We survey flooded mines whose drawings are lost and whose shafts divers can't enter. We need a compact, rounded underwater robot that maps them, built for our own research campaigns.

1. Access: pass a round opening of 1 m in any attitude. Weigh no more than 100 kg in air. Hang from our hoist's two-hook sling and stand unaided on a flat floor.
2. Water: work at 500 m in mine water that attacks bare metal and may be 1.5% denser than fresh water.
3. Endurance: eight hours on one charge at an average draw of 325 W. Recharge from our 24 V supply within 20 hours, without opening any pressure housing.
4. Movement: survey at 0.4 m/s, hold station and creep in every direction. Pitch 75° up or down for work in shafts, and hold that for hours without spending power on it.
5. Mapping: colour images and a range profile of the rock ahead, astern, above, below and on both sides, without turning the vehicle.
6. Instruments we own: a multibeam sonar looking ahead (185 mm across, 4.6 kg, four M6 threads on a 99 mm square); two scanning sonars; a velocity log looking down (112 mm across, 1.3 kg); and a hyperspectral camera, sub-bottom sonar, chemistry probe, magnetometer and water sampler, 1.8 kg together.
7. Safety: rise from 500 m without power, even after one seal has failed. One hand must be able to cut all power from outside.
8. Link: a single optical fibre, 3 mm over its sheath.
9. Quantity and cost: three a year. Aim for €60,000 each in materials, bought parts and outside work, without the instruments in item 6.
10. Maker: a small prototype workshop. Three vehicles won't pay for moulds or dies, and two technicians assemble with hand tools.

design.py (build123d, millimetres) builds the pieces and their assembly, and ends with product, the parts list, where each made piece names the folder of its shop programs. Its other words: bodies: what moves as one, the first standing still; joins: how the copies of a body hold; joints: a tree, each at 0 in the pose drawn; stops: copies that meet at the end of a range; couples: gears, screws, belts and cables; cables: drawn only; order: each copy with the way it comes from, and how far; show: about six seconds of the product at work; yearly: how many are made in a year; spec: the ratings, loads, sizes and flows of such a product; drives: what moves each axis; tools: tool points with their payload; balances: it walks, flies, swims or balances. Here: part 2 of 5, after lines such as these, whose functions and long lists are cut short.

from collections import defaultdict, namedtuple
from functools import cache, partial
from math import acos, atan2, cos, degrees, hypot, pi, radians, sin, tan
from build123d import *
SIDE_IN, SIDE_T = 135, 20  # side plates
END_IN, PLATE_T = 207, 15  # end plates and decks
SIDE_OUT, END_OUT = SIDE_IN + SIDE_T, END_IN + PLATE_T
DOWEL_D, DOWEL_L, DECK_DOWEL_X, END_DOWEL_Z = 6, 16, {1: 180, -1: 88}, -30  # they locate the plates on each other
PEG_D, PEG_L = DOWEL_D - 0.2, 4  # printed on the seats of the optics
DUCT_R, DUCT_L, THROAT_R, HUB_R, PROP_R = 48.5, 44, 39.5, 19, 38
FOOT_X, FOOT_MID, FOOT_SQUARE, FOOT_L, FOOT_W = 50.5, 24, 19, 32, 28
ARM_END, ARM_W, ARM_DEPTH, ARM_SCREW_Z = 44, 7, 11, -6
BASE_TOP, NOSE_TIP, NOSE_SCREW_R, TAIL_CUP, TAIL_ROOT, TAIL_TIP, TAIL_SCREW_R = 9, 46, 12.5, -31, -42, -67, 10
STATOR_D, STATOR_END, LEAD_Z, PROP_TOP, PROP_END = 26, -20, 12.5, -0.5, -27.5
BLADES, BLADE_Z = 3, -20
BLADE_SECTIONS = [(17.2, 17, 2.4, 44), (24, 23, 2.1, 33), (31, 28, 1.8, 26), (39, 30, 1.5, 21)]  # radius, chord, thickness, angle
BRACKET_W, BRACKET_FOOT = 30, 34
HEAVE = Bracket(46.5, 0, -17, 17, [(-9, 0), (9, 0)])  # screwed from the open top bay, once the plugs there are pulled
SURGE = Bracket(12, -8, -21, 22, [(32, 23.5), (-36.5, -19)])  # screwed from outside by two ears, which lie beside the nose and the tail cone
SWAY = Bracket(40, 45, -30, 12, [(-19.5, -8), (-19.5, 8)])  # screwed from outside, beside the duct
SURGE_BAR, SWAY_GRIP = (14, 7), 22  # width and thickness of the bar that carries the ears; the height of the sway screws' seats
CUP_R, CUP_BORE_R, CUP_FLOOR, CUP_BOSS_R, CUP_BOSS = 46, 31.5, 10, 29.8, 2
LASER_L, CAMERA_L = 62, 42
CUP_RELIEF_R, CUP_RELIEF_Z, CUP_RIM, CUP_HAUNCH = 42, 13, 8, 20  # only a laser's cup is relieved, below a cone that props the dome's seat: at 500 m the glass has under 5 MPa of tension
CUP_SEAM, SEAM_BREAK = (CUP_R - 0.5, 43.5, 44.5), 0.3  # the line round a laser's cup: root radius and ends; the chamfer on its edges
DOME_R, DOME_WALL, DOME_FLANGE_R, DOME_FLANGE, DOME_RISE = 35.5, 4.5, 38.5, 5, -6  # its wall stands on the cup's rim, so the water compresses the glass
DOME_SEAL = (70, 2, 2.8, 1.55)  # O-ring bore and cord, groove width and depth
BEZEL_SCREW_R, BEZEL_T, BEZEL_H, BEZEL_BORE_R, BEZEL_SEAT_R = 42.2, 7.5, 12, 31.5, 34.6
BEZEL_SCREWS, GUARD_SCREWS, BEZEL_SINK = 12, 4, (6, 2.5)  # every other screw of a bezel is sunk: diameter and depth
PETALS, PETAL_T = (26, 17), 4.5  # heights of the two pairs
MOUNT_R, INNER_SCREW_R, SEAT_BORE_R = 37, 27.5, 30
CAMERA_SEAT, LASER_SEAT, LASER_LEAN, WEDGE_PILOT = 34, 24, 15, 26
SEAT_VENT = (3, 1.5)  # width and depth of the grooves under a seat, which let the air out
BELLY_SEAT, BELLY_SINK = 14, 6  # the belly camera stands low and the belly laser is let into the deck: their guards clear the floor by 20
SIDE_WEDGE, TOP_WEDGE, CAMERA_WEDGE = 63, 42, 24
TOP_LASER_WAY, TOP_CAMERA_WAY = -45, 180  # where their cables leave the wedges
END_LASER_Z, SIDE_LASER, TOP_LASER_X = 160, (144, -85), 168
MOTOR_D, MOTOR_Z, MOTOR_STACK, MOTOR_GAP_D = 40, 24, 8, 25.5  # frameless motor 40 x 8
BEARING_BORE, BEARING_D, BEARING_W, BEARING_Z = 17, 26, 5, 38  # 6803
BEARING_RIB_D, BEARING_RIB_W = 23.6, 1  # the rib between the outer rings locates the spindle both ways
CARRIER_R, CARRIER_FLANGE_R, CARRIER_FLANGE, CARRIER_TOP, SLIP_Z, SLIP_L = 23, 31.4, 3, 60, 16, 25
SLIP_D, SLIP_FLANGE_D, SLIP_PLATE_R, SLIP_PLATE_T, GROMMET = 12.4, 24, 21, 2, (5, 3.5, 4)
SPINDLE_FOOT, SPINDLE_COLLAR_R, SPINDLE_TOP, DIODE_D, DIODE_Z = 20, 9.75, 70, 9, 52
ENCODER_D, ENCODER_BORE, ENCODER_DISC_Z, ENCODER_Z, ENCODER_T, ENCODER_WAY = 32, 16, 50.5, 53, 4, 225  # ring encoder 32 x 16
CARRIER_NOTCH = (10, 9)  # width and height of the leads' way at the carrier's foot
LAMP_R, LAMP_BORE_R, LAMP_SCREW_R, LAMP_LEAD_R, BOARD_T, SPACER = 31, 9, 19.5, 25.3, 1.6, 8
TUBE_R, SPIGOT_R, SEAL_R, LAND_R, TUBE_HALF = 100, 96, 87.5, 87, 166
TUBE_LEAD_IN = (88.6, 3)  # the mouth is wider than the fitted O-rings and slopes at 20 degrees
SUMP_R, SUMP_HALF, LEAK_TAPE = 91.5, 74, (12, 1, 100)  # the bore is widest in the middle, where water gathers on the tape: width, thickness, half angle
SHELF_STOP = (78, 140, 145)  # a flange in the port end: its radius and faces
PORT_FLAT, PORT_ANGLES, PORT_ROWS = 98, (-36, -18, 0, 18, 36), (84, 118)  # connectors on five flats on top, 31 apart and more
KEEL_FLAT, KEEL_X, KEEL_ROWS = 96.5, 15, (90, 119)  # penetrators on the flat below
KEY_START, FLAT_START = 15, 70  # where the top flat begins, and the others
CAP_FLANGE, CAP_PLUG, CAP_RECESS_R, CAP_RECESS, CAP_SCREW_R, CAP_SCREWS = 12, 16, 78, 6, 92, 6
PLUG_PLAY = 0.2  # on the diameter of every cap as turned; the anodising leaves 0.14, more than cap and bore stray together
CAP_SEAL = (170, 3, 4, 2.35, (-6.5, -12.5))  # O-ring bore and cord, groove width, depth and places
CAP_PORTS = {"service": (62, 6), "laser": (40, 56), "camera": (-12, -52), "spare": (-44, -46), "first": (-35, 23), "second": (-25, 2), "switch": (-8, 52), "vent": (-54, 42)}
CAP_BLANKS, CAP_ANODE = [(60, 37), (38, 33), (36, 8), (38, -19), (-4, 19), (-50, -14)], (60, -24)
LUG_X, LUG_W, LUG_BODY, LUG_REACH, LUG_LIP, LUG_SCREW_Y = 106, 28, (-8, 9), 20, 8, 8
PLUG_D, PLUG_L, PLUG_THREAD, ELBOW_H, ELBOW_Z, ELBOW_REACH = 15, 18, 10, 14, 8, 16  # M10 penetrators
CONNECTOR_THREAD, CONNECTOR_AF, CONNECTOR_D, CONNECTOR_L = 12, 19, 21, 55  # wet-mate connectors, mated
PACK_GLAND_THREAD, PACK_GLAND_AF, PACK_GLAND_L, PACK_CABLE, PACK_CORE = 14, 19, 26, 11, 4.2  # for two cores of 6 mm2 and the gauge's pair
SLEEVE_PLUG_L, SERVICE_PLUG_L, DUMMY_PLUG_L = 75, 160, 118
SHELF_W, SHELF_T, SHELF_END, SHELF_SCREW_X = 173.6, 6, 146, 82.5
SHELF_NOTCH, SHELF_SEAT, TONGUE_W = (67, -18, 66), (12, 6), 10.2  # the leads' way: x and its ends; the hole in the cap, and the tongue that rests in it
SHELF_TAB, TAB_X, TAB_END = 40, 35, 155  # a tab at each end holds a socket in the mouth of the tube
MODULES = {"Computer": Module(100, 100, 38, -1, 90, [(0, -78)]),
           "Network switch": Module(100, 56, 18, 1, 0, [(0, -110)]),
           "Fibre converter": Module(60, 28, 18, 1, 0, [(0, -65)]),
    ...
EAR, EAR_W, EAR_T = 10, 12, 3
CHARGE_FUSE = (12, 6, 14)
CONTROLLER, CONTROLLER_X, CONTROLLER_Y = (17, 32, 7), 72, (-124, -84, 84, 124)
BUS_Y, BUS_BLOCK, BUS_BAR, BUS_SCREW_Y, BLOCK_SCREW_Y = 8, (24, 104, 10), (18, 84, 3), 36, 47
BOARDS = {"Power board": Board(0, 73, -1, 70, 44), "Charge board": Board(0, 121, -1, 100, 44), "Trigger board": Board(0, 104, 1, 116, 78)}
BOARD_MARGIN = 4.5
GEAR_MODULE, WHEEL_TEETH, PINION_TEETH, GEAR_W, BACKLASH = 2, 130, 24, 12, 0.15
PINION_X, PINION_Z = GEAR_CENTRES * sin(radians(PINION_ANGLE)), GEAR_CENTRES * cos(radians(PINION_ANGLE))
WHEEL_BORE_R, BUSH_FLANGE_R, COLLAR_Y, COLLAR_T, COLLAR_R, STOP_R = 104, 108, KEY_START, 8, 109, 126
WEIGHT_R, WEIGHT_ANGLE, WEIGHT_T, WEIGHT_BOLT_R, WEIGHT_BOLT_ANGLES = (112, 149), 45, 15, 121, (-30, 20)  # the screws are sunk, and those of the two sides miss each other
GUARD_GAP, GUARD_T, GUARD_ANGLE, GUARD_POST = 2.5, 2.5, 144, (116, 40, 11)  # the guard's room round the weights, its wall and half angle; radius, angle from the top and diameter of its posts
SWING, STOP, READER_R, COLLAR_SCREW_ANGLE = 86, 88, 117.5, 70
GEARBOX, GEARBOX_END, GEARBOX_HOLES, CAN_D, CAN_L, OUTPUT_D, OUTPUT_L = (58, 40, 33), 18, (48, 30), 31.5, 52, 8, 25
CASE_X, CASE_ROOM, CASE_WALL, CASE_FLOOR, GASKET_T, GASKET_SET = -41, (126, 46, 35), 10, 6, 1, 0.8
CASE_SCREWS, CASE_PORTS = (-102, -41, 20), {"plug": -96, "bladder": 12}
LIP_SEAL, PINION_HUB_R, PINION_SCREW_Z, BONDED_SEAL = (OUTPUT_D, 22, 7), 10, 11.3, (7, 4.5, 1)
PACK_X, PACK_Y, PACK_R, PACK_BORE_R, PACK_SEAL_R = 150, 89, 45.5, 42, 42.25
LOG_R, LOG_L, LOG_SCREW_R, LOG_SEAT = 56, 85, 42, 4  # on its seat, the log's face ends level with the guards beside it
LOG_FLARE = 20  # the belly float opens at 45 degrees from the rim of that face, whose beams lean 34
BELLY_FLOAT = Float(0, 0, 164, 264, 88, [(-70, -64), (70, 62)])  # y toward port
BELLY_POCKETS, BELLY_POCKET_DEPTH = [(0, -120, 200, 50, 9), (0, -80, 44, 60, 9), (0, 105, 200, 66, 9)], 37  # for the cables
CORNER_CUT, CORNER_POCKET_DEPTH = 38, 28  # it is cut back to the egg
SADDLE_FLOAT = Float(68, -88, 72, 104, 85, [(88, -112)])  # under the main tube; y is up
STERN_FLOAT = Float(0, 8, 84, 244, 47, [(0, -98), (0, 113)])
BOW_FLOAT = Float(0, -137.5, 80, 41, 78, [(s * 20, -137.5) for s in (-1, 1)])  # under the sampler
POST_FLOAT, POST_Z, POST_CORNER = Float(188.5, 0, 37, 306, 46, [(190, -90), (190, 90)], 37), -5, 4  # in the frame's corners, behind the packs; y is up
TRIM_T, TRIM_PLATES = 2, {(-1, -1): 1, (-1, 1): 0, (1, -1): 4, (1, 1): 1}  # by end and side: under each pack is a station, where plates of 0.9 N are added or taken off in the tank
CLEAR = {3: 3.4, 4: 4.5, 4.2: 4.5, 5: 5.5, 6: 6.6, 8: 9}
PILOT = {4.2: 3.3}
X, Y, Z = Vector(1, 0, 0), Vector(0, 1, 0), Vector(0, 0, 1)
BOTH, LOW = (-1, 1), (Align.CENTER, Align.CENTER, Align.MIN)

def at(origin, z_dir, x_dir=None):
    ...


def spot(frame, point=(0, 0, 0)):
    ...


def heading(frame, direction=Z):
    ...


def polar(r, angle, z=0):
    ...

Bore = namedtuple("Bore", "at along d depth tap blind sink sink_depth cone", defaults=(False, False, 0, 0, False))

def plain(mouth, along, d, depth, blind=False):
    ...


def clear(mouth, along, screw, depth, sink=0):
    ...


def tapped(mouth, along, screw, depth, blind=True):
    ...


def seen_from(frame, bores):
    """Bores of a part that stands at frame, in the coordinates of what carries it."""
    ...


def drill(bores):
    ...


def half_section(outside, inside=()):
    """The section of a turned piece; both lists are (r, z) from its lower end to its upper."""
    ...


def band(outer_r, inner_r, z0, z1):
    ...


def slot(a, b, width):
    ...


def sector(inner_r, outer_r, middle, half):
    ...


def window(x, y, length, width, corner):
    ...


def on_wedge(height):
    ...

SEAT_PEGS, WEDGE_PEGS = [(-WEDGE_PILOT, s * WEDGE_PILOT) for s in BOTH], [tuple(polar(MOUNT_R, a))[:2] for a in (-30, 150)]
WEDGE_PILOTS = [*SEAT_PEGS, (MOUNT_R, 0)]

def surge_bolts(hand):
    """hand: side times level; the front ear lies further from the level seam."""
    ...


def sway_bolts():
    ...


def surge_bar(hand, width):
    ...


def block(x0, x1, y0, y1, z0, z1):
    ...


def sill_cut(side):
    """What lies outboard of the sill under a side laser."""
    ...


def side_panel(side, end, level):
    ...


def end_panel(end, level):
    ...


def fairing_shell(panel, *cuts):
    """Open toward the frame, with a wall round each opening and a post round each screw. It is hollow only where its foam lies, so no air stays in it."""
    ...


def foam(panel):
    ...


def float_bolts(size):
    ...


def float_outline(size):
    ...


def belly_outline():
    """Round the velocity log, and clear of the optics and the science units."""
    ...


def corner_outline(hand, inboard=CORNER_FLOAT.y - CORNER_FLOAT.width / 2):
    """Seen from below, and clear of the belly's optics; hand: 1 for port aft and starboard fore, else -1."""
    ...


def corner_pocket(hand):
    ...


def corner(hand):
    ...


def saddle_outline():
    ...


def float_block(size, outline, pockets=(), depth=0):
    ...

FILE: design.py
def make_belly_float():
    with BuildPart() as body:
        add(float_block(BELLY_FLOAT, belly_outline(), [window(*p) for p in BELLY_POCKETS], BELLY_POCKET_DEPTH))
        revolve(half_section([(LOG_R + 1, BELLY_FLOAT.height - LOG_FLARE), (LOG_R + 1 + LOG_FLARE, BELLY_FLOAT.height)]), Axis.Z, mode=Mode.SUBTRACT)
    return body.part


def corner_float(hand):  # hollowed for the pack's plug
    return float_block(corner(hand), corner_outline(hand), [corner_pocket(hand)], CORNER_POCKET_DEPTH)


def make_left_corner_float():
    return corner_float(1)


def make_right_corner_float():
    return corner_float(-1)


def make_saddle_float():
    return float_block(SADDLE_FLOAT, saddle_outline())


def make_stern_float():
    return float_block(STERN_FLOAT, float_outline(STERN_FLOAT))


def make_bow_float():
    return float_block(BOW_FLOAT, float_outline(BOW_FLOAT))


def post_outline():
    return window(*POST_FLOAT[:4], POST_CORNER)


def make_post_float():
    with BuildPart() as body:
        extrude(post_outline(), amount=POST_FLOAT.height)
        with Locations((PACK_X, 0, SIDE_IN - PACK_Y)):
            Cylinder(PACK_R + 1, 2 * POST_FLOAT.width, rotation=(90, 0, 0), mode=Mode.SUBTRACT)
        drill(float_bolts(POST_FLOAT))
    return body.part


def trim_bolts(hand):
    return [clear((x, y, TRIM_T), -Z, 5, TRIM_T) for x, y in corner(hand).screws]


def make_trim_plate():  # open for the pack's plug; turned over, it fits the other hand
    with BuildPart() as plate:
        with BuildSketch() as outline:
            add(corner_outline(1, CUP_R + 3))
            add(corner_pocket(1), mode=Mode.SUBTRACT)
            fillet(outline.vertices().group_by(Axis.X)[0].sort_by(Axis.Y)[1:-1], 2)
        extrude(amount=TRIM_T)
        drill(trim_bolts(1))
    return plate.part


def make_port_fore_upper_fairing():
    return fairing_shell(side_panel(-1, -1, 1))


def make_port_fore_upper_core():
    return foam(side_panel(-1, -1, 1))


def make_port_fore_lower_fairing():
    return fairing_shell(side_panel(-1, -1, -1))


def make_port_fore_lower_core():
    return foam(side_panel(-1, -1, -1))


def make_port_aft_upper_fairing():
    return fairing_shell(side_panel(-1, 1, 1))


def make_port_aft_upper_core():
    return foam(side_panel(-1, 1, 1))


def make_port_aft_lower_fairing():
    return fairing_shell(side_panel(-1, 1, -1), sill_cut(-1))


def make_port_aft_lower_core():
    return foam(side_panel(-1, 1, -1))


def make_starboard_fore_upper_fairing():
    return fairing_shell(side_panel(1, -1, 1))


def make_starboard_fore_upper_core():
    return foam(side_panel(1, -1, 1))


def make_starboard_fore_lower_fairing():
    return fairing_shell(side_panel(1, -1, -1))


def make_starboard_fore_lower_core():
    return foam(side_panel(1, -1, -1))


def make_starboard_aft_upper_fairing():
    return fairing_shell(side_panel(1, 1, 1))


def make_starboard_aft_upper_core():
    return foam(side_panel(1, 1, 1))


def make_starboard_aft_lower_fairing():
    return fairing_shell(side_panel(1, 1, -1), sill_cut(1))


def make_starboard_aft_lower_core():
    return foam(side_panel(1, 1, -1))


def make_bow_upper_fairing():
    return fairing_shell(end_panel(-1, 1))


def make_bow_upper_core():
    return foam(end_panel(-1, 1))


def make_bow_lower_fairing():
    return fairing_shell(end_panel(-1, -1))


def make_bow_lower_core():
    return foam(end_panel(-1, -1))


def make_stern_upper_fairing():
    return fairing_shell(end_panel(1, 1))


def make_stern_upper_core():
    return foam(end_panel(1, 1))


def make_stern_lower_fairing():
    return fairing_shell(end_panel(1, -1))


def make_stern_lower_core():
    return foam(end_panel(1, -1))


# ---------------------------------------------------------------- thrusters

ARM_ANGLES = (0, 90, 180, 270)
FOOT_HOLES = [(a * FOOT_SQUARE / 2, b * FOOT_SQUARE / 2) for a in BOTH for b in BOTH]  # M3 on a 19 mm square, as on the T200
FOOT_THREADS = [tapped((-FOOT_X, y, z - FOOT_MID), X, 3, 6) for y, z in FOOT_HOLES]
CONE_SCREWS = [(s * r, tip, head) for s in BOTH for r, tip, head in ((NOSE_SCREW_R, NOSE_TIP, BASE_TOP + 14), (TAIL_SCREW_R, TAIL_TIP, TAIL_ROOT - 9))]  # with a heave thruster's tail cone off, the main cap passes
ROTOR_PHASE = 45


def make_thruster():  # all of it that stands still: duct, four-armed base with the stator, and both cones
    with BuildPart() as case:
        with BuildSketch(Plane.XZ):
            with BuildLine():
                Polyline((THROAT_R + 3, -DUCT_L), (DUCT_R - 3.5, -DUCT_L), (DUCT_R - 1.2, -ARM_DEPTH - 1), (DUCT_R, -ARM_DEPTH), (DUCT_R, -1), (DUCT_R - 1, 0), (DUCT_R - 2.5, 0))
                RadiusArc((DUCT_R - 2.5, 0), (THROAT_R, -14), -19)
                Polyline((THROAT_R, -14), (THROAT_R, -32), (THROAT_R + 3, -DUCT_L))
            make_face()
        revolve(axis=Axis.Z)
        with BuildSketch(Plane.YZ.offset(-FOOT_X)):
            with Locations((0, -FOOT_MID - 1)):
                RectangleRounded(FOOT_W, FOOT_L - 2, 4)
        extrude(amount=FOOT_X - THROAT_R - 2.5)
        with Locations((0, 0, TAIL_ROOT + 4.5)):
            with PolarLocations((HUB_R + THROAT_R + 2) / 2, 4, 45):  # the struts of the tail cone
                Box(THROAT_R - HUB_R + 4, 2.6, 8)
        with BuildSketch(Plane.XZ):
            with BuildLine():
                RadiusArc((HUB_R, TAIL_ROOT), (1, TAIL_TIP), 42)
                Polyline((1, TAIL_TIP), (0, TAIL_TIP), (0, TAIL_CUP), (HUB_R, TAIL_CUP), (HUB_R, TAIL_ROOT))
            make_face()
        revolve(axis=Axis.Z)
        for angle in ARM_ANGLES:
            with BuildSketch(Plane.XZ.rotated((0, 0, angle))):
                Polygon((HUB_R - 1, 0), (HUB_R + 2, 0), (ARM_END - 4, 2 - ARM_DEPTH), (ARM_END - 4, -1), (HUB_R - 1, BASE_TOP - 1), align=None)
            extrude(amount=2, both=True)
        with Locations((0, 0, -ARM_DEPTH)):
            with PolarLocations(ARM_END - 3, 4):
                Box(6, ARM_W, ARM_DEPTH - 0.5, align=LOW)
        with BuildSketch(Plane.XZ):
            with BuildLine():
                Polyline((0, NOSE_TIP), (0, STATOR_END), (STATOR_D / 2, STATOR_END), (STATOR_D / 2, 0), (HUB_R, 0), (HUB_R, BASE_TOP + 11))
                EllipticalCenterArc((0, BASE_TOP + 11), HUB_R, NOSE_TIP - BASE_TOP - 11)
            make_face()
        revolve(axis=Axis.Z)
        for z in (BASE_TOP, TAIL_ROOT - 0.4):  # the seams of the cones
            revolve(band(HUB_R + 0.5, HUB_R - 0.6, z, z + 0.4), Axis.Z, mode=Mode.SUBTRACT)
        with Locations((0, 0, BASE_TOP + 3)):
            with PolarLocations(HUB_R - 1, 3, -16, 48):  # slots that let the cooling water in
                Box(4, 1.6, 5, align=LOW, mode=Mode.SUBTRACT)
        with Locations(at((2 - HUB_R, 0, LEAD_Z), -X)):  # the cable's boot
            Cylinder(3.6, 2.5, align=LOW)
        drill([plain((0, y, tip), Z if tip < 0 else -Z, 6.2, abs(tip - head), blind=True) for y, tip, head in CONE_SCREWS] + FOOT_THREADS)
        for angle in ARM_ANGLES:  # the sunk heads of the four screws that hold the arms
            with BuildSketch(Plane(at(polar(DUCT_R, angle, ARM_SCREW_Z), polar(1, angle)))):
                Circle(2.5)
                Circle(2.1, mode=Mode.SUBTRACT)
                RegularPolygon(0.75, 6, major_radius=False)
            extrude(amount=-1.2, mode=Mode.SUBTRACT)
    return case.part


@cache
def make_left_propeller():  # with the rotor in its hub
    with BuildPart() as blade:
        for r, chord, thickness, angle in BLADE_SECTIONS:
            with BuildSketch(Plane.YZ.offset(r)):
                with Locations((0, BLADE_Z)):
                    Ellipse(chord / 2, thickness / 2, rotation=-angle)
        loft()
        with Locations((0, 0, BLADE_Z)):
            Cylinder(PROP_R, DUCT_L, mode=Mode.INTERSECT)
    with BuildPart() as prop:
        with Locations((0, 0, PROP_END)):
            Cylinder(HUB_R, PROP_TOP - PROP_END, align=LOW)
        with PolarLocations(0, BLADES):
            add(blade.part)
        with Locations((0, 0, STATOR_END - 0.1)):
            Cylinder(STATOR_D / 2 + 0.05, DUCT_L, align=LOW, mode=Mode.SUBTRACT)
    return prop.part


def make_right_propeller():
    return mirror(make_left_propeller(), about=Plane.XZ)


def foot_bolts(bracket):
    frame = Pos(0, 0, bracket.height) * Rot(0, bracket.tilt, 0)
    return seen_from(frame, [clear((x, y, -70), Z, 3, 70, 63) for x, y in FOOT_HOLES])


def thruster_bracket(size):
    half = BRACKET_FOOT / 2 if size.tilt > 0 else None
    slope = tan(radians(size.tilt))
    left, right = (-half * cos(radians(size.tilt)), half * cos(radians(size.tilt))) if half else (size.start, size.end)
    with BuildPart() as bracket:
        with BuildSketch(Plane.XZ):
            Polygon((size.start, 0), (size.end, 0), (right, size.height - right * slope), (left, size.height - left * slope), *[(size.start, 14)] * bool(half), align=None)
        extrude(amount=BRACKET_W / 2, both=True)
        if size is SURGE:
            fillet(bracket.edges().filter_by(Axis.Z), 4.5)
            extrude(surge_bar(1, SURGE_BAR[0]), amount=SURGE_BAR[1])
        drill(foot_bolts(size))
        drill(surge_bolts(1) if size is SURGE else sway_bolts() if size is SWAY else [plain((x, y, 0), Z, PILOT[4.2], 12, blind=True) for x, y in size.screws])
    return bracket.part


def make_heave_bracket():
    return thruster_bracket(HEAVE)


def make_surge_bracket():
    return thruster_bracket(SURGE)


def make_mirrored_surge_bracket():
    return mirror(make_surge_bracket(), about=Plane.XZ)


def make_sway_bracket():
    return thruster_bracket(SWAY)


# ---------------------------------------------------------------- lasers and cameras

def cup_section(length):
    outside = [(CUP_BOSS_R - 0.5, -CUP_BOSS), (CUP_BOSS_R, 0.5 - CUP_BOSS), (CUP_BOSS_R, 0), (CUP_R - 1, 0), (CUP_R, 1), (CUP_R, length - 0.5), (CUP_R - 0.5, length)]
    return outside, [(0, -CUP_BOSS), (0, CUP_FLOOR), (CUP_BORE_R, CUP_FLOOR), (CUP_BORE_R, length - 0.3), (CUP_BORE_R + 0.3, length)]


def rim_angles(count):
    return [(k + 0.5) * 360 / count for k in range(count)]


def cup_bores(length, screws):
    bores = [tapped(polar(BEZEL_SCREW_R, a, length), -Z, 3, 10) for a in rim_angles(screws)]
    bores += [tapped((s * INNER_SCREW_R, 0, CUP_FLOOR), -Z, 3, 7) for s in BOTH] + [plain((MOUNT_R, 0, 0), Z, DOWEL_D, PEG_L + 1, blind=True)]
    return bores + [tapped((0, s * MOUNT_R, 0), Z, 4, 7.2) for s in BOTH] + [tapped((0, 0, -CUP_BOSS), Z, 10, CUP_FLOOR + CUP_BOSS, blind=False)]


CUP_RELIEF = [(CUP_BORE_R, LASER_L - CUP_RIM), (CUP_RELIEF_R, LASER_L - CUP_RIM - CUP_HAUNCH), (CUP_RELIEF_R, CUP_RELIEF_Z)]


def seam_section():
    root, low, high = CUP_SEAM
    flanks = [(CUP_R, low - SEAM_BREAK), (CUP_R - SEAM_BREAK, low), (root, low), (root, high), (CUP_R - SEAM_BREAK, high), (CUP_R, high + SEAM_BREAK)]
    return half_section([(CUP_R + 1, low - SEAM_BREAK), (CUP_R + 1, high + SEAM_BREAK)], flanks)


def cup(length, screws):
    bore, cord, width, depth = DOME_SEAL
    with BuildPart() as body:
        revolve(half_section(*cup_section(length)), Axis.Z)
        revolve(band((bore + cord + width) / 2, (bore + cord - width) / 2, length - depth, length + 1), Axis.Z, mode=Mode.SUBTRACT)
        if length == LASER_L:
            revolve(half_section(CUP_RELIEF[::-1]), Axis.Z, mode=Mode.SUBTRACT)
            revolve(seam_section(), Axis.Z, mode=Mode.SUBTRACT)
        drill(cup_bores(length, screws))
    return body.part


def make_laser_cup():
    return cup(LASER_L, BEZEL_SCREWS)


def make_camera_cup():
    return cup(CAMERA_L, GUARD_SCREWS)


def make_dome():
    with BuildPart() as dome:
        with BuildSketch(Plane.XZ):
            with Locations((0, DOME_RISE)):
                Circle(DOME_R)
            Rectangle(2 * DOME_FLANGE_R, DOME_FLANGE, align=(Align.CENTER, Align.MIN))
            with Locations((0, DOME_RISE)):
                Circle(DOME_R - DOME_WALL, mode=Mode.SUBTRACT)
            Rectangle(2 * DOME_FLANGE_R, 2 * DOME_R, align=(Align.MIN, Align.MIN), mode=Mode.INTERSECT)
        revolve(axis=Axis.Z)
    return dome.part


BEZEL_GAP = 0.2  # the ring bears on the dome's flange, not on the cup
BEZEL = ([(CUP_R, BEZEL_GAP), (CUP_R, BEZEL_T - 1), (CUP_R - 1, BEZEL_T), (DOME_FLANGE_R + 0.5, BEZEL_T), (BEZEL_BORE_R + 1.5, BEZEL_H)],
         [(DOME_FLANGE_R + 0.7, BEZEL_GAP), (DOME_FLANGE_R + 0.2, BEZEL_GAP + 0.5), (DOME_FLANGE_R + 0.2, DOME_FLANGE), (BEZEL_SEAT_R, DOME_FLANGE), (BEZEL_BORE_R, BEZEL_H)])


def bezel_bolts(count):
    return [clear(polar(BEZEL_SCREW_R, a, BEZEL_T), -Z, 3, BEZEL_T) for a in rim_angles(count)]


BEZEL_BOLTS = [b._replace(sink=BEZEL_SINK[0], sink_depth=BEZEL_SINK[1]) if k % 2 else b for k, b in enumerate(bezel_bolts(BEZEL_SCREWS))]


def make_bezel():
    with BuildPart() as ring:
        revolve(half_section(*BEZEL), Axis.Z)
        drill(BEZEL_BOLTS)
    return ring.part


def make_dome_guard():
    with BuildPart() as guard:
        revolve(half_section(*BEZEL), Axis.Z)
        for angle in ARM_ANGLES:
            top = BEZEL_T + PETALS[angle // 90 % 2]
            with BuildPart(mode=Mode.PRIVATE) as petal:
                revolve(band(CUP_R, CUP_R - PETAL_T, BEZEL_T - 2, top), Axis.Z)
                with BuildSketch(Plane.YZ.rotated((0, 0, angle))) as outline:
                    Polygon((-26, BEZEL_T - 2), (26, BEZEL_T - 2), (26, BEZEL_T), (14, top - 0.5), (-14, top - 0.5), (-26, BEZEL_T), align=None)
                    fillet(outline.vertices().group_by(Axis.Y)[-1], 7)
                extrude(amount=CUP_R + 1, mode=Mode.INTERSECT)
            add(petal.part)
        drill(bezel_bolts(GUARD_SCREWS))
    return guard.part


def pegs(feet, top):
    """Two locate a seat on its plate, and one clocks the cup on the seat."""
    peg = Solid.revolve(half_section([(PEG_D / 2, -1), (PEG_D / 2, PEG_L - 0.8), (PEG_D / 2 - 0.8, PEG_L)]).face(), 360, Axis.Z)
    return [peg.moved(place) for place in [*[at((x, y, 0), -Z) for x, y in feet], top * Pos(MOUNT_R, 0, 0)]]


def vents(*angles):
    width, depth = SEAT_VENT
    return [block(-2 * CUP_R, 2 * CUP_R, -width / 2, width / 2, 0, depth).rotate(Axis.Z, a) for a in angles]


def straight_seat(height):
    with BuildPart() as seat:
        revolve(band(CUP_R, SEAT_BORE_R, 0, height), Axis.Z)
        add(vents(0, 60, 120), mode=Mode.SUBTRACT)
        add(pegs(SEAT_PEGS, Pos(0, 0, height)))
        drill([clear((0, s * MOUNT_R, 0), Z, 4, height) for s in BOTH])
    return seat.part


def make_belly_seat():
    return straight_seat(BELLY_SEAT)


def make_camera_seat():
    return straight_seat(CAMERA_SEAT)


def make_laser_seat():
    return straight_seat(LASER_SEAT)


def cup_bolts(height):
    return seen_from(on_wedge(height), [clear((0, s * MOUNT_R, -70), Z, 4, 70, 60) for s in BOTH])


def wedge(height, way_out=None, back=CUP_R):
    with BuildPart() as seat:
        Cylinder(CUP_R, 2 * height + CUP_R, align=LOW)
        split(bisect_by=Plane(on_wedge(height)), keep=Keep.BOTTOM)
        with Locations(on_wedge(height)):
            Cylinder(SEAT_BORE_R, 12, mode=Mode.SUBTRACT)
        Cylinder(SEAT_BORE_R - 2, 2 * height, align=LOW, mode=Mode.SUBTRACT)
        if back < CUP_R:  # clears the stern plate
            add(block(-back, -2 * CUP_R, -CUP_R, CUP_R, 0, 2 * height), mode=Mode.SUBTRACT)
        if way_out:  # for the cable, at this angle
            add(block(0, 2 * CUP_R, -9, 9, height / 3, 2 * height).rotate(Axis.Z, way_out), mode=Mode.SUBTRACT)
        else:
            add(vents(60, 120), mode=Mode.SUBTRACT)
        add(pegs(WEDGE_PEGS, on_wedge(height)))
        drill(cup_bolts(height))
        drill([plain((x, y, 0), Z, PILOT[4.2], 11, blind=True) for x, y in WEDGE_PILOTS])
    return seat.part


def make_side_wedge():
    return wedge(SIDE_WEDGE)

def make_top_wedge():
    return wedge(TOP_WEDGE, TOP_LASER_WAY, END_IN - TOP_LASER_X - 0.5)


def make_camera_wedge():
    return wedge(CAMERA_WEDGE, TOP_CAMERA_WAY)


BEARING_SEAT_R, BEARING_RIB_Z, UPPER_BEARING_Z = BEARING_D / 2 - 0.004, BEARING_Z + BEARING_W, BEARING_Z + BEARING_W + BEARING_RIB_W
MOTOR_TOP, BEARING_TOP, SLIP_TOP = MOTOR_Z + MOTOR_STACK, UPPER_BEARING_Z + BEARING_W, SLIP_Z + SLIP_PLATE_T
CARRIER = ([(CARRIER_FLANGE_R, CUP_FLOOR), (CARRIER_FLANGE_R, CUP_FLOOR + CARRIER_FLANGE), (CARRIER_R, CUP_FLOOR + CARRIER_FLANGE), (CARRIER_R, CARRIER_TOP - 0.5), (CARRIER_R - 0.5, CARRIER_TOP)],
           [(SLIP_PLATE_R + 0.5, CUP_FLOOR), (SLIP_PLATE_R, CUP_FLOOR + 0.5), (SLIP_PLATE_R, SLIP_TOP), (MOTOR_D / 2 + 0.025, SLIP_TOP), (MOTOR_D / 2 + 0.025, MOTOR_TOP), (MOTOR_D / 2 - 1, MOTOR_TOP), (MOTOR_D / 2 - 1, BEARING_Z - 0.5),
            (BEARING_D / 2 + 0.5, BEARING_Z - 0.5), (BEARING_SEAT_R, BEARING_Z), (BEARING_SEAT_R, BEARING_RIB_Z), (BEARING_RIB_D / 2, BEARING_RIB_Z), (BEARING_RIB_D / 2, UPPER_BEARING_Z),
            (BEARING_SEAT_R, UPPER_BEARING_Z), (BEARING_SEAT_R, ENCODER_DISC_Z - 1), (BEARING_D / 2 + 0.5, ENCODER_DISC_Z - 0.5),
            (ENCODER_D / 2 - 0.7, ENCODER_DISC_Z - 0.5), (ENCODER_D / 2 - 0.7, ENCODER_Z), (ENCODER_D / 2 + 0.025, ENCODER_Z), (ENCODER_D / 2 + 0.025, CARRIER_TOP - 0.4), (ENCODER_D / 2 + 0.4, CARRIER_TOP)])
CARRIER_BOLTS = [clear((s * INNER_SCREW_R, 0, CUP_FLOOR + CARRIER_FLANGE), -Z, 3, CARRIER_FLANGE) for s in BOTH]
LAMP_THREADS = [tapped((s * LAMP_SCREW_R, 0, CARRIER_TOP), -Z, 3, 7.5) for s in BOTH]
CARRIER_WAYS = [plain(polar(CARRIER_R, a, z), polar(-1, a), GROMMET[0], depth) for a, z, depth in ((270, MOTOR_TOP + 2.8, 4), (ENCODER_WAY, ENCODER_Z + 3, 7))]  # leads of motor and encoder
SPINDLE_HEAD_R = ENCODER_BORE / 2 - 0.015
SPINDLE = ([(8, SPINDLE_FOOT), (8.485, SPINDLE_FOOT + 0.5), (8.485, BEARING_Z - 1.1), (8.505, BEARING_Z), (8.505, BEARING_TOP), (SPINDLE_COLLAR_R, BEARING_TOP), (SPINDLE_COLLAR_R, ENCODER_DISC_Z),
            (SPINDLE_HEAD_R, ENCODER_DISC_Z), (SPINDLE_HEAD_R, SPINDLE_TOP - 0.5), (SPINDLE_HEAD_R - 0.5, SPINDLE_TOP)],
           [(6.6, SPINDLE_FOOT), (6.6, SPINDLE_FOOT + 15), (4, SPINDLE_FOOT + 15), (4, DIODE_Z), (DIODE_D / 2 + 0.05, DIODE_Z), (DIODE_D / 2 + 0.05, SPINDLE_TOP)])
CIRCLIP_GROOVE = (8.1, BEARING_Z - 1.1, BEARING_Z)  # DIN 471, 17 x 1
SPINDLE_BORES = [tapped((SPINDLE_HEAD_R, 0, SPINDLE_TOP - 6), -X, 3, 3.8, blind=False)]


def make_motor_carrier():
    with BuildPart() as carrier:
        revolve(half_section(*CARRIER), Axis.Z)
        add(block(-CARRIER_NOTCH[0] / 2, CARRIER_NOTCH[0] / 2, 0, CUP_R, 0, CUP_FLOOR + CARRIER_NOTCH[1]), mode=Mode.SUBTRACT)
        drill(CARRIER_BOLTS + LAMP_THREADS + CARRIER_WAYS)
    return carrier.part


def make_spindle():
    with BuildPart() as spindle:
        revolve(half_section(*SPINDLE), Axis.Z)
        revolve(band(SPINDLE_COLLAR_R, *CIRCLIP_GROOVE), Axis.Z, mode=Mode.SUBTRACT)
        drill(SPINDLE_BORES)
    return spindle.part


def ring(outer_d, inner_d, z0, z1):
    with BuildPart() as part:
        revolve(band(outer_d / 2, inner_d / 2, z0, z1), Axis.Z)
    return part.part


def make_scanner_stator():
    ends = 3.6  # the windings stand out of the stack
    with BuildPart() as stator:
        revolve(band(MOTOR_D / 2, MOTOR_GAP_D / 2, 0, MOTOR_STACK), Axis.Z)
        revolve(band(MOTOR_D / 2 - 1.5, MOTOR_GAP_D / 2 + 1.3, -ends, MOTOR_STACK + ends), Axis.Z)
        with Locations((0, 0, MOTOR_STACK / 2)):
            with PolarLocations(MOTOR_GAP_D / 2, 12):
                Box(2.4, 1.2, MOTOR_STACK, mode=Mode.SUBTRACT)
    return stator.part


def make_scanner_rotor():
    return ring(MOTOR_GAP_D - 0.8, BEARING_BORE, -2, MOTOR_STACK + 2)


def make_bearing_inner():
    return ring(19.9, BEARING_BORE, 0, BEARING_W)


def make_bearing_outer():
    return ring(BEARING_D, 20.1, 0, BEARING_W)


def make_circlip():
    with BuildPart() as clip:
        revolve(band(10, CIRCLIP_GROOVE[0], 0, 1), Axis.Z)
        add(block(0, 12, -1, 1, 0, 1), mode=Mode.SUBTRACT)
    return clip.part


def make_slip_ring_case():
    with BuildPart() as case:
        Cylinder(SLIP_D / 2, 18, align=LOW)
        with Locations((0, 0, SLIP_PLATE_T)):
            Cylinder(SLIP_FLANGE_D / 2, 1.2, align=LOW)
    return case.part


def make_slip_ring_plate():
    with BuildPart() as plate:
        revolve(band(SLIP_PLATE_R - 0.2, SLIP_D / 2 + 0.3, 0, SLIP_PLATE_T), Axis.Z)
        add(block(-CARRIER_NOTCH[0] / 2, CARRIER_NOTCH[0] / 2, 0, CARRIER_R, 0, SLIP_PLATE_T), mode=Mode.SUBTRACT)  # for the leads
    return plate.part


def make_grommet():
    return ring(*GROMMET[:2], -GROMMET[2], 0)


def make_slip_ring_rotor():
    with BuildPart() as rotor:
        revolve(half_section([(3.95, 18.1), (3.95, SLIP_L)]), Axis.Z)
    return rotor.part


def make_line_laser():
    with BuildPart() as laser:
        revolve(half_section([(DIODE_D / 2, 0), (DIODE_D / 2, 24), (3.5, 25)]), Axis.Z)
    return laser.part


def make_encoder_disc():
    return ring(ENCODER_D - 2, ENCODER_BORE, 0, 2)


def make_encoder_head():
    return ring(ENCODER_D, ENCODER_BORE + 2, 0, ENCODER_T)


def make_lamp_board():
    with BuildPart() as board:
        revolve(band(LAMP_R, LAMP_BORE_R, 0, BOARD_T), Axis.Z)
        drill([plain((s * LAMP_SCREW_R, 0, 0), Z, 3.2, BOARD_T) for s in BOTH])
    return board.part


CAMERA_Z, CAMERA_FLANGE = CUP_FLOOR + SPACER, 2


def make_camera_module():
    with BuildPart() as camera:
        extrude(slot((-INNER_SCREW_R, 0), (INNER_SCREW_R, 0), 7), amount=CAMERA_FLANGE)
        extrude(window(0, 0, 32, 32, 3), amount=16)
        revolve(half_section([(7, 16), (7, 24), (11, 27), (11, 32), (7, 35), (2, 36)]), Axis.Z)
        drill([clear((s * INNER_SCREW_R, 0, 0), Z, 3, CAMERA_FLANGE) for s in BOTH])
    return camera.part


# ---------------------------------------------------------------- main housing

TUBE_END_SECTION = ([(SPIGOT_R - 1, -TUBE_HALF), (SPIGOT_R, 1 - TUBE_HALF), (SPIGOT_R, -SIDE_IN), (TUBE_R - 0.5, -SIDE_IN), (TUBE_R, 0.5 - SIDE_IN)],
                    [(TUBE_LEAD_IN[0], -TUBE_HALF), (SEAL_R, TUBE_LEAD_IN[1] - TUBE_HALF), (SEAL_R, 19 - TUBE_HALF), (LAND_R, 20 - TUBE_HALF)])
STOP_SECTION = [(LAND_R, SHELF_STOP[1]), (SHELF_STOP[0], SHELF_STOP[1]), (SHELF_STOP[0], SHELF_STOP[2]), (LAND_R, SHELF_STOP[2])]
MAIN_TUBE = tuple(half + middle + [(r, -z) for r, z in half[::-1]] for half, middle in zip(TUBE_END_SECTION, ([], STOP_SECTION)))
CAP_ANGLES = [k * 360 / CAP_SCREWS for k in range(CAP_SCREWS)]


def top_port(side, row, angle):
    return at(polar(PORT_FLAT, 90 - angle, -side * row), polar(1, 90 - angle), Z)


def keel_port(side, row, x):
    return at((x, -KEEL_FLAT, -side * row), -Y, Z)


def port_thread(place, d):
    return tapped(place.position, heading(place, -Z), d, PLUG_THREAD + 2.5, blind=False)


TOP_PORTS = {angle: [port_thread(top_port(s, row, angle), CONNECTOR_THREAD) for s in BOTH for row in PORT_ROWS] for angle in PORT_ANGLES}
KEEL_PORTS = [port_thread(keel_port(s, row, e * KEEL_X), d) for s in BOTH for row, d in zip(KEEL_ROWS, (10, PACK_GLAND_THREAD)) for e in BOTH]
TUBE_THREADS = [tapped(polar(CAP_SCREW_R, a, s * TUBE_HALF), -s * Z, 4, 11.5) for s in BOTH for a in CAP_ANGLES]
SHELF_BOLTS = [clear((s * SHELF_SCREW_X, 0, SHELF_STOP[2]), -Z, 3, SHELF_STOP[2] - SHELF_STOP[1]) for s in BOTH]
CAP_PLUG_R = SEAL_R - PLUG_PLAY / 2
MAIN_CAP = ([(CAP_PLUG_R - 0.8, -CAP_PLUG), (CAP_PLUG_R, 0.8 - CAP_PLUG), (CAP_PLUG_R, 0), (SPIGOT_R, 0), (SPIGOT_R, CAP_FLANGE - 0.4), (SPIGOT_R - 0.4, CAP_FLANGE)],
            [(CAP_RECESS_R, -CAP_PLUG), (CAP_RECESS_R, CAP_RECESS - CAP_PLUG), (0, CAP_RECESS - CAP_PLUG), (0, CAP_FLANGE)])
CAP_BOLTS = [clear(polar(CAP_SCREW_R, a, CAP_FLANGE), -Z, 4, CAP_FLANGE) for a in CAP_ANGLES]
CAP_THREADS = {point: 10 if name in ("switch", "vent") else CONNECTOR_THREAD for name, point in CAP_PORTS.items()} | dict.fromkeys([*CAP_BLANKS, CAP_ANODE], 10)
CAP_BORES = [tapped((x, y, CAP_FLANGE), -Z, d, CAP_FLANGE + CAP_PLUG - CAP_RECESS, blind=False) for (x, y), d in CAP_THREADS.items()]
CAP_BORES += [plain((0, 0, CAP_RECESS - CAP_PLUG), Z, *SHELF_SEAT, blind=True)]


def seal_grooves(seal, bore_r):
    """Root radius and ends of each O-ring groove on a cap."""
    _, _, width, depth, places = seal
    return [(bore_r - depth, z - width / 2, z + width / 2) for z in places]


def make_main_tube():
    flats = [(-angle, PORT_FLAT, FLAT_START if angle else KEY_START) for angle in PORT_ANGLES] + [(180, KEEL_FLAT, FLAT_START)]
    with BuildPart() as tube:
        revolve(half_section(*MAIN_TUBE), Axis.Z)
        revolve(band(SUMP_R, CAP_RECESS_R, -SUMP_HALF, SUMP_HALF), Axis.Z, mode=Mode.SUBTRACT)
        add([block(-TUBE_R, TUBE_R, height, 2 * TUBE_R, s * start, s * TUBE_HALF).rotate(Axis.Z, angle) for angle, height, start in flats for s in BOTH], mode=Mode.SUBTRACT)
        drill([b for ports in TOP_PORTS.values() for b in ports] + KEEL_PORTS + TUBE_THREADS + SHELF_BOLTS)
    return tube.part


def make_leak_tape():  # it reaches past the lowest point at every pitch, and the first 10 ml wet it
    width, thickness, half = LEAK_TAPE
    with BuildPart() as tape:
        extrude(sector(SUMP_R - thickness, SUMP_R, -90, half), amount=width / 2, both=True)
    return tape.part


def make_main_cap():
    with BuildPart() as cap:
        revolve(half_section(*MAIN_CAP), Axis.Z)
        for groove in seal_grooves(CAP_SEAL, SEAL_R):
            revolve(band(SEAL_R, *groove), Axis.Z, mode=Mode.SUBTRACT)
        drill(CAP_BOLTS + CAP_BORES)
    return cap.part


LUG_STEP = TUBE_HALF + CAP_FLANGE - SIDE_OUT
LUG_BOLTS = [clear((0, s * LUG_SCREW_Y, LUG_STEP + LUG_LIP), -Z, 5, LUG_STEP + LUG_LIP) for s in BOTH]
LUG_CAP_BOLT = clear((LUG_X - CAP_SCREW_R, 0, LUG_STEP + LUG_LIP), -Z, 4, LUG_LIP)


LUG_OUTLINE = ((LUG_BODY[0] + LUG_REACH) / 2, 0, LUG_REACH - LUG_BODY[0], LUG_W, 3)


def make_housing_lug():
    with BuildPart() as lug:
        extrude(window(*LUG_OUTLINE), amount=LUG_STEP + LUG_LIP)
        add(block(LUG_BODY[1], LUG_W, -LUG_W, LUG_W, 0, LUG_STEP), mode=Mode.SUBTRACT)
        drill([*LUG_BOLTS, LUG_CAP_BOLT])
    return lug.part


def fitting(outside, d=10, hexagon=None):
    """Something that screws into a port at z = 0, sealed by its own O-ring; hexagon: across flats, from and to."""
    with BuildPart() as part:
        revolve(half_section([(d / 2 - 0.7, -PLUG_THREAD), (d / 2, 0.7 - PLUG_THREAD), (d / 2, 0), *outside]), Axis.Z)
        if hexagon:
            with BuildSketch(Plane.XY.offset(hexagon[1])):
                RegularPolygon(hexagon[0] / 2, 6, major_radius=False)
            extrude(amount=hexagon[2] - hexagon[1])
    return part.part


def make_penetrator():
    return fitting([(PLUG_D / 2, 0), (PLUG_D / 2, 12), (5.5, 13), (5, PLUG_L)], hexagon=(16, 1, 6))


def make_pack_penetrator():
    return fitting([(9, 0), (9, PACK_GLAND_L - 4), (7, PACK_GLAND_L)], PACK_GLAND_THREAD, (PACK_GLAND_AF, 1, 8))


def make_elbow_penetrator():
    with BuildPart() as plug:
        add(fitting([(PLUG_D / 2, 0), (PLUG_D / 2, ELBOW_H - 1), (PLUG_D / 2 - 1, ELBOW_H)]))
        with Locations(at((0, 0, ELBOW_Z), X)):
            Cylinder(5, ELBOW_REACH, align=LOW)
    return plug.part


def make_connector():  # the socket with its keyed plug and locking sleeve
    r = CONNECTOR_D / 2
    return fitting([(9, 0), (9, 9), (7.5, 9), (7.5, 12), (r, 12), (r, 34), (7.5, 36), (7.5, 44), (5.5, CONNECTOR_L)], CONNECTOR_THREAD, (CONNECTOR_AF, 1, 8))


def make_blank_plug():
    return fitting([(7.9, 0), (7.9, 7), (6.5, 7), (6.5, 10), (5, 12)], hexagon=(16, 1, 7))


def make_anode():
    return fitting([(7.9, 0), (7.9, 15), (6.5, 16)], hexagon=(16, 1, 6))


def make_relief_valve():
    return fitting([(7.9, 0), (7.9, 9), (6.5, 12)], hexagon=(16, 1, 6))


SLEEVE_SEAT = [(10.5, 0), (10.5, 12), (9, 12), (9, 46), (10.5, 46)]  # the locking sleeve turns between two shoulders


def make_sleeve_plug():
    return fitting([*SLEEVE_SEAT, (10, 62), (5, SLEEVE_PLUG_L)], CONNECTOR_THREAD)


def make_locking_sleeve():
    with BuildPart() as sleeve:
        revolve(half_section([(13, 12), (14.5, 14), (14.5, 42), (12, 46)], [(9, 12), (9, 46)]), Axis.Z)
        with Locations((0, 0, 16)):
            with PolarLocations(14.5, 12):
                Box(1.6, 2, 24, align=LOW, mode=Mode.SUBTRACT)
    return sleeve.part


def pull_handle(start, end):
    return [(4.5, start), (4.5, end - 11), (7.5, end - 8), (7.5, end - 2), (5.5, end)]


def make_dummy_plug():
    return fitting([(8, 0), (8, 30), (6.5, 32), (6.5, 70), *pull_handle(78, DUMMY_PLUG_L)], CONNECTOR_THREAD)


def make_service_plug():
    return fitting([*SLEEVE_SEAT, (12, 47), (11, 66), (8, 82), *pull_handle(92, SERVICE_PLUG_L)], CONNECTOR_THREAD)


SWITCH_HEXAGON, SWITCH_POST, SWITCH_H, SWITCH_TURN, SWITCH_LUG = 6, 4.5, 16, 90, (6.5, 10, 2)  # the lug that stops the knob: radius, half angle, height


def make_magnetic_switch():  # its reed contact lies dry in the post, whose head keeps the knob on
    with BuildPart() as switch:
        add(fitting([(7.9, 0), (7.9, SWITCH_HEXAGON), (SWITCH_POST, SWITCH_HEXAGON), (SWITCH_POST, SWITCH_H - 1), (6, SWITCH_H - 1), (6, SWITCH_H)], hexagon=(16, 1, SWITCH_HEXAGON)))
        extrude(Plane.XY.offset(SWITCH_HEXAGON) * sector(SWITCH_POST - 1, SWITCH_LUG[0], 0, SWITCH_LUG[1]), amount=SWITCH_LUG[2], dir=Z)
    return switch.part


def make_switch_knob():  # it carries the magnet, and clicks in at on, as drawn, and at off a quarter turn away
    with BuildPart() as knob:
        revolve(band(8, SWITCH_POST + 0.05, SWITCH_HEXAGON + 0.05, SWITCH_H - 1.05), Axis.Z)
        extrude(Plane.XY.offset(SWITCH_HEXAGON) * sector(SWITCH_POST, SWITCH_LUG[0] + 0.1, -SWITCH_TURN / 2, SWITCH_TURN / 2 + SWITCH_LUG[1]), amount=SWITCH_LUG[2] + 0.1, dir=Z, mode=Mode.SUBTRACT)
        with PolarLocations(8.6, 8, 22.5):
            Cylinder(1.4, SWITCH_H, align=LOW, mode=Mode.SUBTRACT)
    return knob.part


# ---------------------------------------------------------------- electronics

def shelf_place(x, y, side, angle=0):
    return at((x, y, side * SHELF_T / 2), side * Z, polar(1, angle))


def module_places(name):
    m = MODULES[name]
    return [shelf_place(x, y, m.side, m.angle) for x, y in m.places]


def on_module(name, x, y, copy=0):
    """A terminal on a module's face; x and y are the shelf's, from the module's middle."""
    m = MODULES[name]
    return shelf_place(m.places[copy][0] + x, m.places[copy][1] + y, m.side) * Pos(0, 0, m.height)


CHARGE_TAPS = [on_module("Ideal diode", -6 * end, -7 * side, k) for k, (end, side) in enumerate((end, side) for end in BOTH for side in BOTH)]


def ear_bolts(m):
    return [clear((s * (m.length + EAR) / 2, 0, EAR_T), -Z, 3, EAR_T) for s in BOTH]


def board_holes(b):
    return [(e * (b.length / 2 - BOARD_MARGIN), s * (b.width / 2 - BOARD_MARGIN)) for e in BOTH for s in BOTH]


BLOCK_OUTLINE = (0, 0, *BUS_BLOCK[:2], 4)
BLOCK_BOLTS = [clear((0, s * BLOCK_SCREW_Y, BUS_BLOCK[2]), -Z, 3, BUS_BLOCK[2], 1.3) for s in BOTH]
BAR_BOLTS = [clear((0, s * BUS_SCREW_Y, BUS_BAR[2]), -Z, 3, BUS_BAR[2]) for s in BOTH]
BAR_THREADS = [tapped((0, s * BUS_SCREW_Y, BUS_BLOCK[2]), -Z, 3, BUS_BLOCK[2], blind=False) for s in BOTH]
BAR_EYES = [(x, y) for y in range(-28, 29, 8) for x in (-3.7, 3.7)]  # the minus leads are soldered in here, on the bench
BUS_PLACE = shelf_place(0, BUS_Y, 1)


def shelf_bores():
    points = [spot(place, b.at) for name, m in MODULES.items() for place in module_places(name) for b in ear_bolts(m)]
    points += [spot(shelf_place(*b[:3]), (x, y, 0)) for b in BOARDS.values() for x, y in board_holes(b)] + [spot(BUS_PLACE, b.at) for b in BLOCK_BOLTS]
    bores = [tapped((p.X, p.Y, SHELF_T / 2), -Z, 3, SHELF_T, blind=False) for p in points]
    return bores + [tapped((s * SHELF_SCREW_X, -SHELF_STOP[1], 0), Y, 3, 9) for s in BOTH]


def shelf_outline():
    x, y0, y1 = SHELF_NOTCH
    tip = TUBE_HALF - CAP_PLUG + CAP_RECESS + SHELF_SEAT[1] - 0.5
    half = [(SHELF_W / 2, -SHELF_STOP[1]), (SHELF_W / 2, y0), (x, y0), (x, y1), (SHELF_W / 2, y1), (SHELF_W / 2, SHELF_END - 1), (SHELF_W / 2 - 1, SHELF_END), (TONGUE_W / 2, SHELF_END), (TONGUE_W / 2, tip - 2.5), (TONGUE_W / 2 - 1.5, tip)]
    with BuildSketch(Plane.XY.offset(-SHELF_T / 2)) as outline:
        Polygon(*half, *[(-p, q) for p, q in half[::-1]], align=None)
        with Locations(*[(-side * TAB_X, side * TAB_END / 2) for side in BOTH]):
            RectangleRounded(SHELF_TAB, TAB_END, 3)
        fillet([v for v in outline.vertices() if abs(v.X) < x + 0.01 and -SHELF_STOP[1] - 1 < v.Y < SHELF_END + 1], 4.5)
    return outline.sketch


def make_shelf():
    with BuildPart() as shelf:
        extrude(shelf_outline(), amount=SHELF_T)
        drill(shelf_bores())
    return shelf.part


def module(name):
    m = MODULES[name]
    with BuildPart() as case:
        extrude(window(0, 0, m.length, m.width, 3), amount=m.height)
        extrude(window(0, 0, m.length + 2 * EAR, min(EAR_W, m.width), 3), amount=EAR_T)
        drill(ear_bolts(m))
    return case.part


def make_computer():
    return module("Computer")


def make_network_switch():
    return module("Network switch")


def make_fibre_converter():
    return module("Fibre converter")


def make_inertial_unit():
    return module("Inertial unit")


def make_contactor():
    return module("Contactor")


def make_converter():
    return module("Converter")


def make_motor_controller():
    with BuildPart() as case:
        extrude(window(0, 0, *CONTROLLER[:2], 2), amount=CONTROLLER[2])
    return case.part


def make_cap_socket():  # with its plug, mated
    return module("Cap socket")


def make_fuse_block():
    return module("Fuse block")


def make_ideal_diode():
    return module("Ideal diode")


def make_charge_fuse():
    with BuildPart() as holder:
        extrude(window(0, 0, *CHARGE_FUSE[:2], 1), amount=CHARGE_FUSE[2])
    return holder.part


def make_bus_block():
    with BuildPart() as carrier:
        extrude(window(*BLOCK_OUTLINE), amount=BUS_BLOCK[2])
        drill(BLOCK_BOLTS + BAR_THREADS)
    return carrier.part


def make_bus_bar():
    with BuildPart() as bar:
        extrude(window(0, 0, *BUS_BAR[:2], 3), amount=BUS_BAR[2])
        drill(BAR_BOLTS + [plain((x, y, 0), Z, 4.2, BUS_BAR[2]) for x, y in BAR_EYES])
    return bar.part


def circuit_board(size):
    with BuildPart() as board:
        extrude(window(0, 0, size.length, size.width, 3), amount=BOARD_T)
        drill([plain((x, y, 0), Z, 3.2, BOARD_T) for x, y in board_holes(size)])
    return board.part


def make_power_board():
    return circuit_board(BOARDS["Power board"])


def make_charge_board():
    return circuit_board(BOARDS["Charge board"])


def make_trigger_board():
    return circuit_board(BOARDS["Trigger board"])


def make_spacer():
    return ring(6, 3.2, 0, SPACER)


# ---------------------------------------------------------------- pendulum: x ahead, y up, z to starboard

def gear_outline(teeth):
    """Involute teeth of 20 degrees, the first on +x."""
    pitch_r, alpha = GEAR_MODULE * teeth / 2, radians(20)
    base_r, root_r, tip_r = pitch_r * cos(alpha), pitch_r - 1.25 * GEAR_MODULE, pitch_r + GEAR_MODULE

    def half(r):
        pressure = acos(min(base_r / r, 1))
        return degrees((pi * GEAR_MODULE / 2 - BACKLASH) / (2 * pitch_r) + tan(alpha) - alpha - tan(pressure) + pressure)

    start = max(base_r, root_r)
    radii, edges = (start, (start + tip_r) / 2, tip_r), []
    for k in range(teeth):
        a, b = k * 360 / teeth, (k + 1) * 360 / teeth
        rising, falling = [polar(r, a - half(r)) for r in radii], [polar(r, a + half(r)) for r in radii[::-1]]
        edges += [Edge.make_three_point_arc(*rising), Edge.make_line(rising[-1], falling[0]), Edge.make_three_point_arc(*falling)]
        gap = [falling[-1], *[polar(root_r, a + half(start)), polar(root_r, b - half(start))] * (start > root_r), polar(start, b - half(start))]
        edges += [Edge.make_line(p, q) for p, q in zip(gap, gap[1:])]
    return Face(Wire(edges))


WHEEL_R, PINION_R = GEAR_MODULE * (WHEEL_TEETH / 2 + 1), GEAR_MODULE * (PINION_TEETH / 2 + 1)
WHEEL = ([(WHEEL_R, -GEAR_W / 2), (WHEEL_R, GEAR_W / 2)],
         [(WHEEL_BORE_R + 0.5, -GEAR_W / 2), (WHEEL_BORE_R, 0.5 - GEAR_W / 2), (WHEEL_BORE_R, GEAR_W / 2 - 0.5), (WHEEL_BORE_R + 0.5, GEAR_W / 2)])
WHEEL_BORES = [tapped(polar(WEIGHT_BOLT_R, -90 + s * a, GEAR_W / 2), -Z, 6, GEAR_W, blind=False) for s in BOTH for a in WEIGHT_BOLT_ANGLES]
WEIGHT_BORES = [Bore(polar(WEIGHT_BOLT_R, -90 + a, WEIGHT_T), -Z, CLEAR[6], WEIGHT_T, sink=13.8, cone=True) for a in WEIGHT_BOLT_ANGLES]
PENDULUM_BUSH = ([(WHEEL_BORE_R - 0.4, 0.2), (WHEEL_BORE_R + 0.045, 1.2), (WHEEL_BORE_R + 0.045, GEAR_W / 2), (BUSH_FLANGE_R, GEAR_W / 2), (BUSH_FLANGE_R, COLLAR_Y - 0.2)],
                 [(TUBE_R + 0.2, 0.2), (TUBE_R + 0.2, COLLAR_Y - 0.7), (TUBE_R + 0.7, COLLAR_Y - 0.2)])
PINION_END = COLLAR_Y - 0.5  # z points to the motor here; the hub keeps the lip seal in
PINION = [(PINION_R, -GEAR_W / 2), (PINION_R, GEAR_W / 2), (PINION_HUB_R, GEAR_W / 2), (PINION_HUB_R, PINION_END - 0.4), (PINION_HUB_R - 0.4, PINION_END)]
PINION_BORE = plain((0, 0, PINION_END), -Z, OUTPUT_D + 0.05, PINION_END + GEAR_W / 2)
PINION_THREAD = tapped((PINION_HUB_R, 0, PINION_SCREW_Z), -X, 4, PINION_HUB_R - 3, blind=False)


def make_pendulum_wheel():
    with BuildPart() as wheel:
        extrude(gear_outline(WHEEL_TEETH).rotate(Axis.Z, 90), amount=GEAR_W / 2, both=True)
        revolve(half_section(WHEEL[1]), Axis.Z, mode=Mode.SUBTRACT)
        drill(WHEEL_BORES)
    return wheel.part


def make_pendulum_bush():
    with BuildPart() as bush:
        revolve(half_section(*PENDULUM_BUSH), Axis.Z)
    return bush.part


def make_pendulum_weight():
    with BuildPart() as weight:
        with BuildSketch() as outline:
            add(sector(*WEIGHT_R, -90, WEIGHT_ANGLE))
            fillet(outline.vertices(), 3)
        extrude(amount=WEIGHT_T)
        drill(WEIGHT_BORES)
    return weight.part


def make_pinion():
    with BuildPart() as pinion:
        extrude(gear_outline(PINION_TEETH), amount=GEAR_W / 2, both=True)
        revolve(half_section(PINION[2:]), Axis.Z)
        drill([PINION_BORE, PINION_THREAD])
    return pinion.part


MOTOR_MID = GEARBOX_END - GEARBOX[0] / 2
MOTOR_THREADS = [tapped((MOTOR_MID + a * GEARBOX_HOLES[0] / 2, b * GEARBOX_HOLES[1] / 2, 0), -Z, 4, 6) for a in BOTH for b in BOTH]
CASE_OUT = (CASE_ROOM[0] + 2 * CASE_WALL, CASE_ROOM[1] + 2 * CASE_WALL)
CASE_OUTSIDE, CASE_INSIDE = (CASE_X, 0, *CASE_OUT, 8), (CASE_X, 0, *CASE_ROOM[:2], 6.5)
CASE_HOLES = [(x, s * (CASE_OUT[1] - CASE_WALL) / 2) for x in CASE_SCREWS for s in BOTH]
CASE_BORES = [tapped((x, y, 0), -Z, 4, 9) for x, y in CASE_HOLES]
CASE_BORES += [tapped((x, -CASE_OUT[1] / 2, -20), Y, 10, CASE_WALL, blind=False) for x in CASE_PORTS.values()]
COLLAR_THREADS = [tapped(polar(COLLAR_R, 90 + s * COLLAR_SCREW_ANGLE, COLLAR_T / 2), polar(-1, 90 + s * COLLAR_SCREW_ANGLE), 4, COLLAR_R - TUBE_R, blind=False) for s in BOTH]
DRIVE_BOLTS = [clear((PINION_X + x, PINION_Z + y, COLLAR_T), -Z, 4, COLLAR_T) for x, y in [(b.at.X, b.at.Y) for b in MOTOR_THREADS] + CASE_HOLES]
GUARD_POSTS = [polar(GUARD_POST[0], 90 + s * GUARD_POST[1]) for s in BOTH]
READER_THREAD = tapped((0, READER_R, COLLAR_T), -Z, 10, COLLAR_T, blind=False)


def collar_outline(drive):
    """Keyed on the tube's top flat; the ends of its sector stop the weights."""
    with BuildSketch() as bore:
        Circle(TUBE_R + 0.15)
        with Locations((0, PORT_FLAT + 0.1)):
            Rectangle(2 * TUBE_R, TUBE_R, align=(Align.CENTER, Align.MIN), mode=Mode.SUBTRACT)
        fillet([v for v in bore.vertices() if v.Y > 1], 3.5)
    with BuildSketch() as outline:
        Circle(COLLAR_R)
        add(sector(TUBE_R, STOP_R, 90, 180 - WEIGHT_ANGLE - STOP))
        if drive:
            add(window(PINION_X + CASE_X, PINION_Z - 15, CASE_OUT[0], CASE_OUT[1] + 30, 8))
        fillet([v for v in outline.vertices() if abs(hypot(v.X, v.Y) - COLLAR_R) < 0.01 and v.Y > 1], 3.5)
        if drive:
            fillet([v for v in outline.vertices() if abs(hypot(v.X, v.Y) - STOP_R) < 0.01 and v.Y > STOP_R * 0.75], 3.5)
            with Locations((PINION_X, PINION_Z)):
                Circle(LIP_SEAL[1] / 2, mode=Mode.SUBTRACT)
        add(bore.sketch, mode=Mode.SUBTRACT)
    return outline.sketch


def collar_bores(drive):
    return COLLAR_THREADS + [tapped(p + Z * COLLAR_T, -Z, 4, COLLAR_T, blind=False) for p in GUARD_POSTS] + (DRIVE_BOLTS if drive else [READER_THREAD])


def collar(drive):
    with BuildPart() as plate:
        extrude(collar_outline(drive), amount=COLLAR_T)
        drill(collar_bores(drive))
    return plate.part


def make_drive_collar():
    return collar(True)


def make_reader_collar():
    return collar(False)


GUARD_R, GUARD_Y = WEIGHT_R[1] + GUARD_GAP + GUARD_T, GEAR_W / 2 + 2 * WEIGHT_T + GUARD_GAP + GUARD_T
GUARD_BOLTS = [clear(p + Z * GUARD_Y, -Z, 4, GUARD_Y - COLLAR_Y - COLLAR_T, 5) for p in GUARD_POSTS]
